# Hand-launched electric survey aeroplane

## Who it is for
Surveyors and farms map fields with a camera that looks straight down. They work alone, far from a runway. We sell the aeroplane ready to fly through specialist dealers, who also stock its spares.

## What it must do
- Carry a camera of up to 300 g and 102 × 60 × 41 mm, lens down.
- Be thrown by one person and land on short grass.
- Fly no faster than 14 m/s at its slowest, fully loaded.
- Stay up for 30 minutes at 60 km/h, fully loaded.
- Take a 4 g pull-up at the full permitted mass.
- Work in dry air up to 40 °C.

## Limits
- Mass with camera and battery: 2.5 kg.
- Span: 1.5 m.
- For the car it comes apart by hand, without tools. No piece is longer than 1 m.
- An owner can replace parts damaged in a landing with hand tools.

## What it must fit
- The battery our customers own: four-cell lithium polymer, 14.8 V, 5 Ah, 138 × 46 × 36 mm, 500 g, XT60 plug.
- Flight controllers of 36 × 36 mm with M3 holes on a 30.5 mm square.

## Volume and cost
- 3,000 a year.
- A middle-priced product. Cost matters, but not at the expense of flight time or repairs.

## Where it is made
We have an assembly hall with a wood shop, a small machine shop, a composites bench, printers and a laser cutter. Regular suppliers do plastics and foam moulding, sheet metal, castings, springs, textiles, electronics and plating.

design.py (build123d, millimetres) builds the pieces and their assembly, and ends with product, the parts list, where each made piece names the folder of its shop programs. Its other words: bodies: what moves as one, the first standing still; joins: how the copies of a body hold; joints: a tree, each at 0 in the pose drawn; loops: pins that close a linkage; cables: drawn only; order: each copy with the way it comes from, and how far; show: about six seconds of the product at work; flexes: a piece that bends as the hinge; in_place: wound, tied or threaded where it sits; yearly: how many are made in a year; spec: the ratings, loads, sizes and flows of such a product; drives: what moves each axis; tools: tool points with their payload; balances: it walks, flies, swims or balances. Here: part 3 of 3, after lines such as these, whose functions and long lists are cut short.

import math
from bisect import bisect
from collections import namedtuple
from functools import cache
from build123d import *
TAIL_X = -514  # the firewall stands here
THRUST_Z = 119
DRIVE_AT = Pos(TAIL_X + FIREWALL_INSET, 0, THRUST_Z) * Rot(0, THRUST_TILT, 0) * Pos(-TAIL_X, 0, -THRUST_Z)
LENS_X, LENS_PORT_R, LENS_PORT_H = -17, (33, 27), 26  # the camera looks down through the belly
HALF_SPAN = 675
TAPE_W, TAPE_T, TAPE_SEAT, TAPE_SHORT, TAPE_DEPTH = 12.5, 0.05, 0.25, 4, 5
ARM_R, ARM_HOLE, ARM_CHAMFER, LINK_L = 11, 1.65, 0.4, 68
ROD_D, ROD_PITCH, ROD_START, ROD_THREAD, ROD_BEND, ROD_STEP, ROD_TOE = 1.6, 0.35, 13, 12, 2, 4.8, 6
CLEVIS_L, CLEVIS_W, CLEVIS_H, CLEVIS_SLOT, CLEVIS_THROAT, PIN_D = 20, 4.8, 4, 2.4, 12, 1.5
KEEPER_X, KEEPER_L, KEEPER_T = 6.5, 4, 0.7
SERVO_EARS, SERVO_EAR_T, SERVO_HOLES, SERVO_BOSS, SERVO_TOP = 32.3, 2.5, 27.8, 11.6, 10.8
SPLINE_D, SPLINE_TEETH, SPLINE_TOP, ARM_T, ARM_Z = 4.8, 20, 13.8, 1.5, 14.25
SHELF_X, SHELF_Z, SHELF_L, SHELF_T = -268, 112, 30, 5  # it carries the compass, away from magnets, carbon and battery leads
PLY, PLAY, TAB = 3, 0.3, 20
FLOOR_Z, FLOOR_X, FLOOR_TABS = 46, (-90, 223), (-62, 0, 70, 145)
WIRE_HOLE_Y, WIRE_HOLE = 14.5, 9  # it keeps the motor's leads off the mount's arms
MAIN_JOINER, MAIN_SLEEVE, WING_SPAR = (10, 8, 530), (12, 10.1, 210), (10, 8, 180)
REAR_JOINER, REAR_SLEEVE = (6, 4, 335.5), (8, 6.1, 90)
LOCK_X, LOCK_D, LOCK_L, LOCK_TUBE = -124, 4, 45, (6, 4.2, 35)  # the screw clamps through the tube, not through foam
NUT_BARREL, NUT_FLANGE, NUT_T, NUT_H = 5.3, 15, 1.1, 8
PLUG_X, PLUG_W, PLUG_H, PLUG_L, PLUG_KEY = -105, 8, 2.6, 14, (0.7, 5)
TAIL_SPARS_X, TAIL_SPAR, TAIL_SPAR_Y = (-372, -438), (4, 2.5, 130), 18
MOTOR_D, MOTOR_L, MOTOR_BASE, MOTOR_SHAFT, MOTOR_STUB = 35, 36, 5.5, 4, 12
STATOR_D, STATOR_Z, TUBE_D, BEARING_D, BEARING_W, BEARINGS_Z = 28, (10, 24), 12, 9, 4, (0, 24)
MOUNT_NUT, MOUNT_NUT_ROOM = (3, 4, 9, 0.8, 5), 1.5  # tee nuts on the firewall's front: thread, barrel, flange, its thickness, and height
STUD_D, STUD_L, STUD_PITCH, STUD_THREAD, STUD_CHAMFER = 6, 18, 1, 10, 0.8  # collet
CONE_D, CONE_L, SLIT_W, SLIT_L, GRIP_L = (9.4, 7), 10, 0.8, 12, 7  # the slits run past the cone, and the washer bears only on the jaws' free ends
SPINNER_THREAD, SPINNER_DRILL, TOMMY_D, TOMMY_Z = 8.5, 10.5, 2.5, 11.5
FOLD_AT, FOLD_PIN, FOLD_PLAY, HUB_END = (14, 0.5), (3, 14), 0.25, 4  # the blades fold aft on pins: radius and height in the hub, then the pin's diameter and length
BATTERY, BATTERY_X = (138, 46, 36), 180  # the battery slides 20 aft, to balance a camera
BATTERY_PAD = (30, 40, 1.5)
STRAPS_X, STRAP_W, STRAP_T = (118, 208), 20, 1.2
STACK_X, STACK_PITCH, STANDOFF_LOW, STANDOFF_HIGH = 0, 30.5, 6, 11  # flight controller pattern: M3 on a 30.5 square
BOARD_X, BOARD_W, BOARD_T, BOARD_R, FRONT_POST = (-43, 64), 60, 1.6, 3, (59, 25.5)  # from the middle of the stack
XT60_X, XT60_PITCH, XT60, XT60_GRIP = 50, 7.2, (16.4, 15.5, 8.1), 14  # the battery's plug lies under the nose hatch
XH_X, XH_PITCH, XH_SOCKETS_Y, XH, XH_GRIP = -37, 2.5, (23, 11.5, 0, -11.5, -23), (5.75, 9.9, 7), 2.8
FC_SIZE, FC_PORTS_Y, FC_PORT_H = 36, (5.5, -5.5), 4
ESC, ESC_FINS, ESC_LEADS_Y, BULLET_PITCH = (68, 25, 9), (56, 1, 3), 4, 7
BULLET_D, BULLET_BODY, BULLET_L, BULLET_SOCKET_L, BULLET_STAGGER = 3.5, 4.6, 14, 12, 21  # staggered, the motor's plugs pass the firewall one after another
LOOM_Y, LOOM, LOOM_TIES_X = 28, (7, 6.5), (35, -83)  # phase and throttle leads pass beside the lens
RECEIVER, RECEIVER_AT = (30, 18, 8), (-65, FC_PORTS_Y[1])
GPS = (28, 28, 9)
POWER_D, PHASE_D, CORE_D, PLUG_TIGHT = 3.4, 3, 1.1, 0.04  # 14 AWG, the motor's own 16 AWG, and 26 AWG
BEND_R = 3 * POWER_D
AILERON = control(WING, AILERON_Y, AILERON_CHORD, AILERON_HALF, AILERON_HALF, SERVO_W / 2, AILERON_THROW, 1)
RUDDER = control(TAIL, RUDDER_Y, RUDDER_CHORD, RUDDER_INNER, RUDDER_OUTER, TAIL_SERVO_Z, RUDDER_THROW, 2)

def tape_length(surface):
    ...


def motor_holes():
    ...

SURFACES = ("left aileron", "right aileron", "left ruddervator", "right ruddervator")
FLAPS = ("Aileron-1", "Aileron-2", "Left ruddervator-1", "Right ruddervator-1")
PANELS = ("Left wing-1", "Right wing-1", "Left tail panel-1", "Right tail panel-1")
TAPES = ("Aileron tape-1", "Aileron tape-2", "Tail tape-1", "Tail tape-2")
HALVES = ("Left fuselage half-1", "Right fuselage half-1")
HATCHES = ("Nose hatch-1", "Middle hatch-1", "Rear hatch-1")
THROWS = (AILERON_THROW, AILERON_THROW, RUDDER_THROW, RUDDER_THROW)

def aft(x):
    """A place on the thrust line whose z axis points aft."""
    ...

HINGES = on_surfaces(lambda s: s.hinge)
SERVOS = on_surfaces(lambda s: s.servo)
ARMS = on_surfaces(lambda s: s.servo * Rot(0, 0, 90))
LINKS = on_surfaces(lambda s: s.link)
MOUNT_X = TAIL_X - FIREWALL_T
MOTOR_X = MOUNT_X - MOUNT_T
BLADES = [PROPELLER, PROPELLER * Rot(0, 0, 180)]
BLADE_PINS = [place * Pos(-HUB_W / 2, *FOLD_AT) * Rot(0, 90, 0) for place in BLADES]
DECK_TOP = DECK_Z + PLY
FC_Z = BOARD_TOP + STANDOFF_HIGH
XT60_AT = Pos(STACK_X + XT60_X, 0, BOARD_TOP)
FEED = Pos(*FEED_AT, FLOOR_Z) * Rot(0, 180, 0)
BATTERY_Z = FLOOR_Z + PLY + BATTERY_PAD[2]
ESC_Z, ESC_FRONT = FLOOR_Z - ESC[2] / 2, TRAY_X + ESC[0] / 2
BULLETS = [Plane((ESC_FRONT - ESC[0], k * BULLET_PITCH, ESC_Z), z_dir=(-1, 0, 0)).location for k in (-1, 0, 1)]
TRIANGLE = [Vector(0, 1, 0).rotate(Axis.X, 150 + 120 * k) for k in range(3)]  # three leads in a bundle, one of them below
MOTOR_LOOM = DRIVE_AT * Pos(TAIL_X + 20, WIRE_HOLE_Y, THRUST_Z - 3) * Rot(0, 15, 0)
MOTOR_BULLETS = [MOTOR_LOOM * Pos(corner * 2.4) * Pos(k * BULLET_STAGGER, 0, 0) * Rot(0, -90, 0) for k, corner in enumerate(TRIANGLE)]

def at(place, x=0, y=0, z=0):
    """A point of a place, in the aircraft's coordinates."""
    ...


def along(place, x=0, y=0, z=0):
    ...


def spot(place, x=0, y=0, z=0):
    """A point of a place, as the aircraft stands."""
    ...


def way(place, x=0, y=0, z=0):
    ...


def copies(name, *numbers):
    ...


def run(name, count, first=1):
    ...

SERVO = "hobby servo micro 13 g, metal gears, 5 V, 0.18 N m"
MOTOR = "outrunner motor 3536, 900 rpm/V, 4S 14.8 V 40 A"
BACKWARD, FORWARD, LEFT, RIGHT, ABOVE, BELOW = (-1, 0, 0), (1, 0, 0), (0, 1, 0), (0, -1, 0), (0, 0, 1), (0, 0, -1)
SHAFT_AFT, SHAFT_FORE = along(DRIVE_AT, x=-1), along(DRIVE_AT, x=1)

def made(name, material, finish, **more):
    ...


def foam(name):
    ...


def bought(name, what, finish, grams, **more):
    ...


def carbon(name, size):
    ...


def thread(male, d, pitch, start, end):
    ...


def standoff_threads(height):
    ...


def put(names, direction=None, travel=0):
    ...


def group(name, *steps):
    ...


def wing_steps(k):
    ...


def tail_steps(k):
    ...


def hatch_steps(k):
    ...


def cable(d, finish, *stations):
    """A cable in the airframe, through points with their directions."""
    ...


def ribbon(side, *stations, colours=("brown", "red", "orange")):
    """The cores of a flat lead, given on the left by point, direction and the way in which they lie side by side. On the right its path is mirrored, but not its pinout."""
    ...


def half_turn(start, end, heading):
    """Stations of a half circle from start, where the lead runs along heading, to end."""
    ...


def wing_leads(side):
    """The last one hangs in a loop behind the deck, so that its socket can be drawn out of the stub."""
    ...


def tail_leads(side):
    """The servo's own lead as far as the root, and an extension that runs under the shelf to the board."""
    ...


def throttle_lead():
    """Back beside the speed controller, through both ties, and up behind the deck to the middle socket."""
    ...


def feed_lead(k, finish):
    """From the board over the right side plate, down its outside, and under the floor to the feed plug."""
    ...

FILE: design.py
def power_lead(k, finish):
    """From the speed controller's front round to the right, and back to the feed socket."""
    start, end = (2 * k - 1) * ESC_LEADS_Y, -ESC_LEADS_Y - 2 * BEND_R - k * (POWER_D + 0.1)
    return cable(POWER_D, finish, *half_turn((ESC_FRONT, start, ESC_Z), (ESC_FRONT, end, ESC_Z), FORWARD), (at(FEED, 0, (0.5 - k) * XT60_PITCH, XT60[2] / 2), BACKWARD))


def phase_lead(k):
    """Bundled under the floor's left edge, then up the tail to a socket ahead of the firewall; unplugged in front, it slides aft for a change of motor."""
    corner, rear = TRIANGLE[k] * 2, along(MOTOR_LOOM, x=-1)
    tied = [(Vector(x, LOOM_Y, FLOOR_Z - POWER_D / 2 - 1) + corner, BACKWARD) for x in LOOM_TIES_X]
    return cable(POWER_D, "black rubber", (at(BULLETS[k], z=BULLET_L / 2), BACKWARD), *tied, (Vector(SHELF_X, WIRE_HOLE_Y + 4, 62) + corner, (-5, -0.2, 1)),
                 (at(MOTOR_BULLETS[k], z=(k - 3) * BULLET_STAGGER), rear), (at(MOTOR_BULLETS[k], z=-BULLET_SOCKET_L), rear))


def motor_lead(k):
    """From its plug through the firewall and between the mount's arms to the coils."""
    middle = DRIVE_AT * Pos(0, WIRE_HOLE_Y, THRUST_Z) * Pos(TRIANGLE[k] * 1.9)
    return cable(PHASE_D, "black rubber", (at(MOTOR_BULLETS[k], z=BULLET_L / 2), along(MOTOR_LOOM, x=-1)), (at(MOTOR_BULLETS[k], z=BULLET_L / 2 + k * BULLET_STAGGER + 1), along(MOTOR_LOOM, x=-1)),
                 (at(middle, TAIL_X), SHAFT_AFT), (at(middle, MOUNT_X), SHAFT_AFT), (at(middle, MOTOR_X - STATOR_Z[0] + 3, -3.4), along(middle, -2, -1)))


def battery_lead(y, finish):
    """It lies in an S over the rear strap, so that the plug can be drawn and lifted out of the hatch."""
    x, z, plug = STRAPS_X[0] - STRAP_W / 2, BATTERY_Z + BATTERY[2] + STRAP_T + POWER_D / 2, at(XT60_AT, XT60[0] + XT60_GRIP, y, XT60[2] / 2)
    return cable(POWER_D, finish, ((BATTERY_X - BATTERY[0] / 2, y, z - 2 * BEND_R), BACKWARD), *half_turn((x, y, z - 2 * BEND_R), (x, y, z), BACKWARD),
                 *half_turn((STRAPS_X[0], y, z), (STRAPS_X[0], y, plug[2]), FORWARD), (plug, BACKWARD))


def radio_lead(y, *stations):
    """It ends between the servos' leads, in a port of the flight controller."""
    z = FC_Z + BOARD_T + FC_PORT_H / 2
    return ribbon(1, *((*station, LEFT) for station in stations), ((STACK_X + XH_X - 4, y, z), FORWARD, LEFT), ((STACK_X - FC_SIZE / 2, y, z), FORWARD, LEFT), colours=("black", "red", "white", "yellow"))


def receiver_lead():
    x, y = RECEIVER_AT[0] + RECEIVER[0] / 2, RECEIVER_AT[1]
    return radio_lead(y, ((x, y, DECK_TOP + 2.5), FORWARD), ((x + 4, y, DECK_TOP + 7), ABOVE), ((x + 4, y, FC_Z - 1), ABOVE))


def satellite_lead():
    y = FC_PORTS_Y[0]
    return radio_lead(y, ((SHELF_X + GPS[0] / 2, y, SHELF_Z + 2.5), FORWARD), ((PLUG_X, y, SHELF_Z + 2.5), FORWARD))


product = {
    "name": "V-tail foam survey aeroplane, 1350 mm span",
    "yearly": 3000,
    "pieces": {
        **foam("Left fuselage half"), **foam("Right fuselage half"), **foam("Nose"),
        **foam("Nose hatch"), **foam("Middle hatch"), **foam("Rear hatch"),
        **foam("Left wing"), **foam("Right wing"), **foam("Spar cover"), **foam("Aileron"),
        **foam("Left tail panel"), **foam("Right tail panel"), **foam("Left ruddervator"), **foam("Right ruddervator"),
        **made("Horn", "PA6-GF30", "black plastic"),
        **made("Backing plate", "PA6", "black plastic"),
        **made("Pushrod", "steel C45", "zinc steel", threads=[thread(True, ROD_D, ROD_PITCH, (ROD_START, 0, 0), (ROD_START + ROD_THREAD, 0, 0))]),
        **made("Side plate", "plywood", "birch"), **made("Floor", "plywood", "birch"), **made("Deck", "plywood", "birch"), **made("Rear former", "plywood", "birch"),
        **made("Seam former", "plywood", "birch"), **made("Root rib", "plywood", "birch"), **made("Keel", "plywood", "birch"), **made("Firewall", "plywood", "birch"),
        **made("Motor mount", "aluminium 5052-H32", "aluminium"),
        **made("Collet", "aluminium 6061-T6", "aluminium", threads=[thread(True, STUD_D, STUD_PITCH, (0, 0, CONE_L + STUD_L), (0, 0, CONE_L + STUD_L - STUD_THREAD))]),
        **made("Drive washer", "aluminium 6061-T6", "aluminium"),
        **made("Spinner nut", "aluminium 6061-T6", "aluminium", threads=[thread(False, STUD_D, STUD_PITCH, (0, 0, 0), (0, 0, SPINNER_THREAD))]),
        **made("Propeller hub", "PA6-GF30", "black plastic"),
        **made("Propeller blade", "PA6-GF30", "black plastic"),
        **made("Power board", "FR4", "green plastic"),
        **bought("Servo case", SERVO, "black plastic", 12),
        **bought("Servo output", SERVO, "brass", 0.7),
        **bought("Servo arm", SERVO, "white plastic", 0.3),
        **bought("Motor base", MOTOR, "black paint", 14, threads=[thread(False, 3, 0.5, at(place), at(place, z=MOTOR_BASE)) for place in motor_holes()]),
        **bought("Motor stator", MOTOR, "copper", 48),
        **bought("Motor bearing", MOTOR, "steel", 1),
        **bought("Motor bell", MOTOR, "black paint", 38),
        **carbon("Main joiner", MAIN_JOINER), **carbon("Rear joiner", REAR_JOINER), **carbon("Main sleeve", MAIN_SLEEVE), **carbon("Rear sleeve", REAR_SLEEVE),
        **carbon("Wing spar", WING_SPAR), **carbon("Tail spar", TAIL_SPAR), **carbon("Lock tube", LOCK_TUBE),
        "Hatch magnet": {"bought": "MAGNET 5x2"},
        "Nose magnet": {"bought": "MAGNET 8x3"},
        "Nose dowel": {"bought": "ISO2338 4x10"},
        "Blade pin": {"bought": "ISO2338 3x14"},
        **bought("Clevis", f"nylon snap clevis M{ROD_D} with a {PIN_D} pin", "black plastic", 0.4, material="PA6", flexible=True, threads=[thread(False, ROD_D, ROD_PITCH, (CLEVIS_L, 0, 0), (CLEVIS_THROAT, 0, 0))]),
        **bought("Clevis keeper", f"silicone clevis keeper, {KEEPER_L} long", "black rubber", 0.1, material="silicone"),
        **bought("Aileron tape", f"self-adhesive polyester hinge tape, two strips {TAPE_W} x {tape_length(AILERON)}", "white plastic", 0.3, material="PET", flexible=True),
        **bought("Tail tape", f"self-adhesive polyester hinge tape, two strips {TAPE_W} x {tape_length(RUDDER)}", "white plastic", 0.2, material="PET", flexible=True),
        "Lock nut": {"bought": "ISO4032 M1.6"},
        "Horn screw": {"bought": "TAPPING 2x8"},
        # Mount and motor screws, standoffs and the stack's screws and nuts go in with thread locker, which is not drawn
        "Mount screw": {"bought": "ISO4762 M3x10"},
        "Motor screw": {"bought": "ISO10642 M3x8"},
        "Stack screw": {"bought": "ISO7045 M3x6"},
        "Stack nut": {"bought": "ISO4032 M3"},
        **bought("Thumb screw", f"knurled thumb screw M4 x {LOCK_L} with a locking patch, aluminium", "aluminium", 4, material="aluminium", threads=[thread(True, LOCK_D, 0.7, (0, 0, 0), (0, 0, -LOCK_L))]),
        **bought("Blind nut", f"tee nut M4 x {NUT_H} without prongs, steel", "zinc steel", 2, material="steel", threads=[thread(False, LOCK_D, 0.7, (0, 0, NUT_T - NUT_H), (0, 0, NUT_T))]),
        **bought("Mount nut", f"tee nut M3 x {MOUNT_NUT[4]} without prongs, steel", "zinc steel", 0.5, material="steel", threads=[thread(False, 3, 0.5, (0, 0, MOUNT_NUT[3] - MOUNT_NUT[4]), (0, 0, MOUNT_NUT[3]))]),
        **bought("Low standoff", f"hexagon standoff M3 x {STANDOFF_LOW}, male and female, aluminium", "aluminium", 0.6, material="aluminium", threads=standoff_threads(STANDOFF_LOW)),
        **bought("High standoff", f"hexagon standoff M3 x {STANDOFF_HIGH}, male and female, aluminium", "aluminium", 0.8, material="aluminium", threads=standoff_threads(STANDOFF_HIGH)),
        **bought("Wing plug", "keyed servo plug, 3 pins at 2.54", "black plastic", 0.4),
        **bought("Wing socket", "keyed servo socket, 3 pins at 2.54", "black plastic", 0.4),
        **bought("Battery plug", "XT60 plug 60 A", "yellow plastic", 3.5),
        **bought("Battery socket", "XT60PW board socket 60 A", "yellow plastic", 3.5),
        **bought("Feed plug", "XT60 cable plug 60 A", "yellow plastic", 3.5),
        **bought("Feed socket", "XT60 cable socket 60 A", "yellow plastic", 3.5),
        **bought("Servo plug", "JST XHP-3 plug", "white plastic", 0.3),
        **bought("Servo socket", "JST B3B-XH-A socket", "white plastic", 0.3),
        **bought("Stack socket", "socket strip, 9 pins at 2.54", "black plastic", 0.7),
        **bought("Bullet plug", "bullet plug 3.5 mm, 60 A", "gold", 1),
        **bought("Bullet socket", "bullet socket 3.5 mm, 60 A, in a shrink sleeve", "black plastic", 1),
        **bought("Flight controller", "flight controller 36 x 36 with inertial unit and barometer, 5 V 0.3 A", "blue plastic", 9),
        **bought("Receiver", "radio receiver 2.4 GHz, 5 V 0.1 A", "black plastic", 6),
        **bought("Satellite module", "satellite receiver with compass, 5 V 0.05 A", "grey plastic", 16),
        **bought("Speed controller", "brushless speed controller 4S 14.8 V 40 A with heat sink, propeller brake, low-voltage and heat cut-off", "red plastic", 45),
        **bought("Battery", "lithium polymer battery pack 4S 14.8 V 5 Ah", "blue plastic", 500),
        **bought("Battery pad", f"self-adhesive hook-and-loop tape {BATTERY_PAD[1]} x {BATTERY_PAD[0]}", "black fabric", 0.6, material="fabric"),
        **bought("Battery strap", "hook-and-loop strap 20 x 250", "black fabric", 3, material="fabric", flexible=True),
        **bought("Camera strap", "hook-and-loop strap 20 x 400", "black fabric", 5, material="fabric", flexible=True),
        **bought("Controller tie", "cable tie 2.5 x 160, nylon, 80 N", "white plastic", 0.3, material="PA6", flexible=True),
        **bought("Lead tie", "cable tie 2.5 x 100, nylon, 80 N", "white plastic", 0.2, material="PA6", flexible=True),
    },
    "bodies": {
        "airframe": list(HALVES),
        **{name: [FLAPS[k], f"Horn-{k + 1}", f"Backing plate-{k + 1}", *run("Horn screw", 2, 2 * k + 1)] for k, name in enumerate(SURFACES)},
        **{f"{name} arm": [f"Servo output-{k + 1}", f"Servo arm-{k + 1}"] for k, name in enumerate(SURFACES)},
        **{f"{name} rod": [f"Pushrod-{k + 1}", f"Clevis-{k + 1}", f"Clevis keeper-{k + 1}", f"Lock nut-{k + 1}"] for k, name in enumerate(SURFACES)},
        "propeller": ["Motor bell-1", "Collet-1", "Drive washer-1", "Propeller hub-1", *run("Blade pin", 2), "Spinner nut-1"],
        **{f"blade {n}": [f"Propeller blade-{n}"] for n in (1, 2)},
    },
    "joins": [
        [*HALVES, "glue"],
        *([plate, piece, "glue"] for plate, half in zip(run("Side plate", 2), HALVES) for piece in (half, "Floor-1", "Deck-1", "Seam former-1")),
        ["Rear former-1", "Floor-1", "glue"], ["Rear former-1", "Deck-1", "glue"], *([nut, "Firewall-1", "glue"] for nut in run("Mount nut", 4)),
        *([half, piece, "glue"] for half in HALVES for piece in ("Seam former-1", "Keel-1", "Firewall-1")),
        ["Keel-1", "Firewall-1", "glue"], ["Keel-1", "Firewall-2", "glue"], ["Firewall-1", "Firewall-2", "glue"], ["Seam former-2", "Nose-1", "glue"],
        *([dowel, "Seam former-1", "glue"] for dowel in run("Nose dowel", 2)),
        *([magnet, f"Seam former-{1 + k // 4}", "glue"] for k, magnet in enumerate(run("Nose magnet", 8))),
        *([*pair, "magnet"] for pair in zip(run("Nose magnet", 4), run("Nose magnet", 4, 5))),
        *([magnet, "Nose-1", "glue"] for magnet in run("Hatch magnet", 2)),
        *([magnet, half, "glue"] for magnet in run("Hatch magnet", 4, 3) for half in HALVES),
        *([magnet, HATCHES[k // 2], "glue"] for k, magnet in enumerate(run("Hatch magnet", 6, 7))),
        *([*pair, "magnet"] for pair in zip(run("Hatch magnet", 6), run("Hatch magnet", 6, 7))),
        *([*pair, "glue"] for n in (1, 2) for pair in (
            (f"Root rib-{n}", HALVES[n - 1]), (f"Blind nut-{n}", f"Root rib-{n + 2}"),
            (f"Lock tube-{n}", HALVES[n - 1]), (f"Wing plug-{n + 2}", PANELS[n - 1]), (f"Wing plug-{n + 4}", PANELS[n + 1]),
            (f"Wing spar-{n}", f"Main sleeve-{n}"), (f"Main sleeve-{n}", f"Root rib-{n + 2}"), (PANELS[n + 1], HALVES[n - 1]),
            *((piece, PANELS[n - 1]) for piece in (f"Root rib-{n + 2}", f"Main sleeve-{n}", f"Rear sleeve-{n}", f"Wing spar-{n}", f"Spar cover-{n}")),
            *((spar, piece) for spar in copies("Tail spar", n, n + 2) for piece in (PANELS[n + 1], HALVES[n - 1])))),
        *([*pair, "glue"] for k in range(4) for pair in ((f"Servo case-{k + 1}", PANELS[k]), (TAPES[k], PANELS[k]), (TAPES[k], FLAPS[k]))),
        *([f"Clevis keeper-{n}", f"Clevis-{n}", "press"] for n in range(1, 5)),
        *([piece, "Propeller hub-1", "press"] for piece in run("Blade pin", 2)),
        ["Collet-1", "Motor bell-1", "clamp"],  # the nut closes it through a taper, not a screw across the slit
        *([socket, "Power board-1", "solder"] for socket in ("Battery socket-1", "Stack socket-1", *run("Servo socket", 5))),

        # Plugs are pushed home by hand, and their sprung contacts hold them
        *([*pair, "press"] for pair in zip(["Battery plug-1", "Feed plug-1", *run("Servo plug", 5), *run("Bullet plug", 3, 4)], ["Battery socket-1", "Feed socket-1", *run("Servo socket", 5), *run("Bullet socket", 3)])),
        *([plug, "Speed controller-1", "press"] for plug in run("Bullet plug", 3)),
        *([f"Wing socket-{n}", f"Wing plug-{n}", "press"] for n in range(1, 7)),
        ["Receiver-1", "Deck-1", "glue"], ["Satellite module-1", HALVES[1], "glue"], ["Speed controller-1", "Floor-1", "glue"], ["Feed socket-1", "Floor-1", "glue"],  # foam tape, which peels off
        *([pad, piece, "glue"] for pad in run("Battery pad", 2) for piece in ("Floor-1", "Battery-1")),  # each side of a pad sticks to one of them, and the two peel apart
        *([strap, piece, "tie"] for strap in run("Battery strap", 2) for piece in ("Battery-1", "Floor-1")),  # drawn tight and closed by hook and loop
        ["Camera strap-1", "Rear former-1", "glue"],
        *([tie, piece, "tie"] for tie in run("Controller tie", 2) for piece in ("Speed controller-1", "Floor-1")), *([tie, "Floor-1", "tie"] for tie in run("Lead tie", 2)),
    ],
    "joints": [
        *({"name": name, "type": "hinge", "on": "airframe", "moves": name, "at": spot(HINGES[k], z=TAPE_T / 2 - TAPE_SEAT), "axis": way(HINGES[k], y=1), "range": [-THROWS[k], THROWS[k]], "flexes": TAPES[k]} for k, name in enumerate(SURFACES)),
        # Arms and Z-bends have no stops of their own: they swing as far as their surface's range takes them, some 40 degrees each way, not all round
        *({"name": f"{name} servo", "type": "hinge", "on": "airframe", "moves": f"{name} arm", "at": spot(SERVOS[k], z=SERVO_TOP - 2), "axis": way(HINGES[k], y=1)} for k, name in enumerate(SURFACES)),
        *({"name": f"{name} Z-bend", "type": "hinge", "on": f"{name} arm", "moves": f"{name} rod", "at": spot(ARMS[k], ARM_R, 0, ARM_Z), "axis": way(HINGES[k], y=1)} for k, name in enumerate(SURFACES)),
        {"name": "propeller", "type": "hinge", "on": "airframe", "moves": "propeller", "at": spot(aft(MOTOR_X), z=BEARINGS_Z[1] / 2), "axis": way(aft(MOTOR_X), z=1)},
        # Spinning throws the blades out; once the brake has stopped them, the air folds them aft
        *({"name": f"blade {k + 1}", "type": "hinge", "on": "propeller", "moves": f"blade {k + 1}", "at": spot(BLADE_PINS[k], z=FOLD_PIN[1] / 2), "axis": way(BLADES[k], x=1), "range": [0, 90]} for k in range(2)),
    ],
    "loops": [{"between": [f"{name} rod", name], "at": spot(LINKS[k]), "axis": way(HINGES[k], y=1)} for k, name in enumerate(SURFACES)],
    "drives": [
        # A servo turns its arm; it is listed at its surface, with torque and speed after the linkage's 17 to 11
        *({"joint": name, "by": [f"Servo case-{k + 1}", f"Servo output-{k + 1}"], "rated": 0.09, "peak": 0.27, "speed": 390} for k, name in enumerate(SURFACES)),
        {"joint": "propeller", "by": ["Motor stator-1", "Motor bell-1"], "rated": 0.3, "peak": 0.33, "speed": 72000},
    ],
    "tools": [{"on": "Floor-1", "at": spot(Pos(LENS_X, 0, FLOOR_Z + PLY)), "payload_kg": 0.3}],  # the camera lies on the floor round the lens hole
    "balances": True,
    # Rails: 14.8 V, 16.8 when full, from the battery through the XT60 plug under the nose hatch, which is the isolator and goes in last; the motor takes 30 A at most,
    # behind two 20 A fuses side by side on the power board; 5 V, 5 A from its step-down converter for the servos, each behind a 1.5 A self-resetting fuse;
    # 5 V, 1 A from a second converter with a fuse of its own for flight controller, receiver and satellite module.
    # The pack has no guard chip, which could cut the controls in flight: the fuses take a short, and the speed controller stops at low voltage.
    # Motor: speed controller, on two 14 AWG leads with the feed plug and a throttle lead from the board's middle socket; three 14 AWG phase leads with bullet plugs
    # at both ends. Its brake stops the propeller before the landing.
    # Servos: a driver and a potentiometer inside each; the ailerons on the outer sockets, with a plug at the wing's root and one beside the servo;
    # the tail on the inner ones, with a plug at each panel's root.
    # Receiver and satellite module: one lead each to the flight controller, which reads current and voltage through the stack socket.
    "cables": [
        battery_lead(XT60_PITCH / 2, "black rubber"), battery_lead(-XT60_PITCH / 2, "red rubber"),
        *(lead(k, finish) for lead in (feed_lead, power_lead) for k, finish in enumerate(("black rubber", "red rubber"))),
        *(lead(k) for lead in (phase_lead, motor_lead) for k in range(3)),
        *throttle_lead(), *wing_leads(1), *wing_leads(-1), *tail_leads(1), *tail_leads(-1), *receiver_lead(), *satellite_lead(),
    ],
    "order": [
        put(HALVES[1]), put("Satellite module-1", LEFT, 40),
        # Frame and drive are wired and tried on the bench, and laid into the open half with the tail's extension leads.
        group("frame",
              put("Floor-1"), put("Rear former-1", ABOVE, 10), {"put": ["Camera strap-1"], "in_place": "wound"},
              group("deck", put("Deck-1"), put(run("Low standoff", 6), ABOVE, 10), put(run("Stack nut", 6), BELOW, 10)), put("@deck", ABOVE, 10),
              put("Side plate-2", RIGHT, 10), put("Side plate-1", LEFT, 10),
              group("board", put("Power board-1"), put(["Battery socket-1", "Stack socket-1", *run("Servo socket", 5)], ABOVE, 10)), put("@board", ABOVE, 40),
              put(run("High standoff", 4), ABOVE, 40), put("Flight controller-1", ABOVE, 30), put(run("Stack screw", 6), ABOVE, 40), put("Receiver-1", ABOVE, 45),
              group("former", put("Seam former-1"), put([*run("Nose magnet", 4), *run("Nose dowel", 2)], FORWARD, 15)), put("@former", FORWARD, 185),
              put(["Speed controller-1", "Feed socket-1"], BELOW, 15), put([*run("Bullet plug", 3), "Feed plug-1"], BACKWARD, 10), put(run("Servo plug", 5), ABOVE, 8),
              {"put": [*run("Controller tie", 2), *run("Lead tie", 2)], "in_place": "tied"}),
        put("@frame", LEFT, 80),
        group("keel", put("Keel-1"), put("Firewall-1", SHAFT_AFT, 10), put("Firewall-2", SHAFT_AFT, 10), put(run("Mount nut", 4), SHAFT_FORE, 10),
              group("motor", put(["Motor base-1", "Motor stator-1", *run("Motor bearing", 2), "Motor bell-1"]), put("Motor mount-1", SHAFT_FORE, 10), put(run("Motor screw", 4), SHAFT_FORE, 15)),
              put("@motor", SHAFT_AFT, 20), put(run("Mount screw", 4), SHAFT_AFT, 60)),
        put("@keel", LEFT, 40),
        *(step for n in (1, 2, 3) for step in (group(f"phase {n}", put(f"Bullet plug-{n + 3}"), put(f"Bullet socket-{n}", along(MOTOR_LOOM, x=1), 8)), put(f"@phase {n}", LEFT, 20))),
        put(HALVES[0], LEFT, 80),
        put(run("Hatch magnet", 4, 3), ABOVE, 30),
        *(step for n, out in ((1, LEFT), (2, RIGHT)) for step in (put(f"Lock tube-{n}", out, 50), put(f"Root rib-{n}", out, 15))),
        *tail_steps(0), *tail_steps(1),
        put(["Main joiner-1", "Rear joiner-1"], LEFT, 350),
        *wing_steps(0), *wing_steps(1),
        # The propeller is balanced on a spindle before it is fitted
        put("Collet-1", SHAFT_AFT, 15), put("Drive washer-1", SHAFT_AFT, 30),         group("folding propeller", put("Propeller hub-1"), *(put(f"Propeller blade-{k + 1}", along(place, y=1), 20) for k, place in enumerate(BLADES)),
              *(put(f"Blade pin-{k + 1}", along(place, x=1), 20) for k, place in enumerate(BLADES))),
        put("@folding propeller", SHAFT_AFT, 25), put("Spinner nut-1", SHAFT_AFT, 15),
        put(run("Battery pad", 2), ABOVE, 60), put("Battery-1", ABOVE, 60), {"put": run("Battery strap", 2), "in_place": "wound"},
        group("nose", put("Nose-1"), put("Seam former-2", BACKWARD, 10), put(run("Nose magnet", 4, 5), BACKWARD, 10), put(run("Hatch magnet", 2), ABOVE, 30)),
        put("@nose", FORWARD, 205),
        *hatch_steps(1), *hatch_steps(2),
        {"put": ["Battery plug-1"], "path": [way(Pos(), x=10), way(Pos(), z=45)]}, *hatch_steps(0),
    ],
    "show": [{"move": {"propeller": 720 * (k + 1), **{name: throw * part for name, throw, part in zip(SURFACES, THROWS, stick)}}, "seconds": 1, "steady": True}
             for k, stick in enumerate(((0, 0, 0, 0), (1, -1, 0, 0), (-1, 1, 0, 0), (0, 0, 1, 1), (0, 0, -1, -1), (0, 0, -1, 1), (0, 0, 0, 0)))],
    "spec": {"size": [2 * HALF_SPAN, 880, None], "grams": 1750, "volts": 14.8},
}
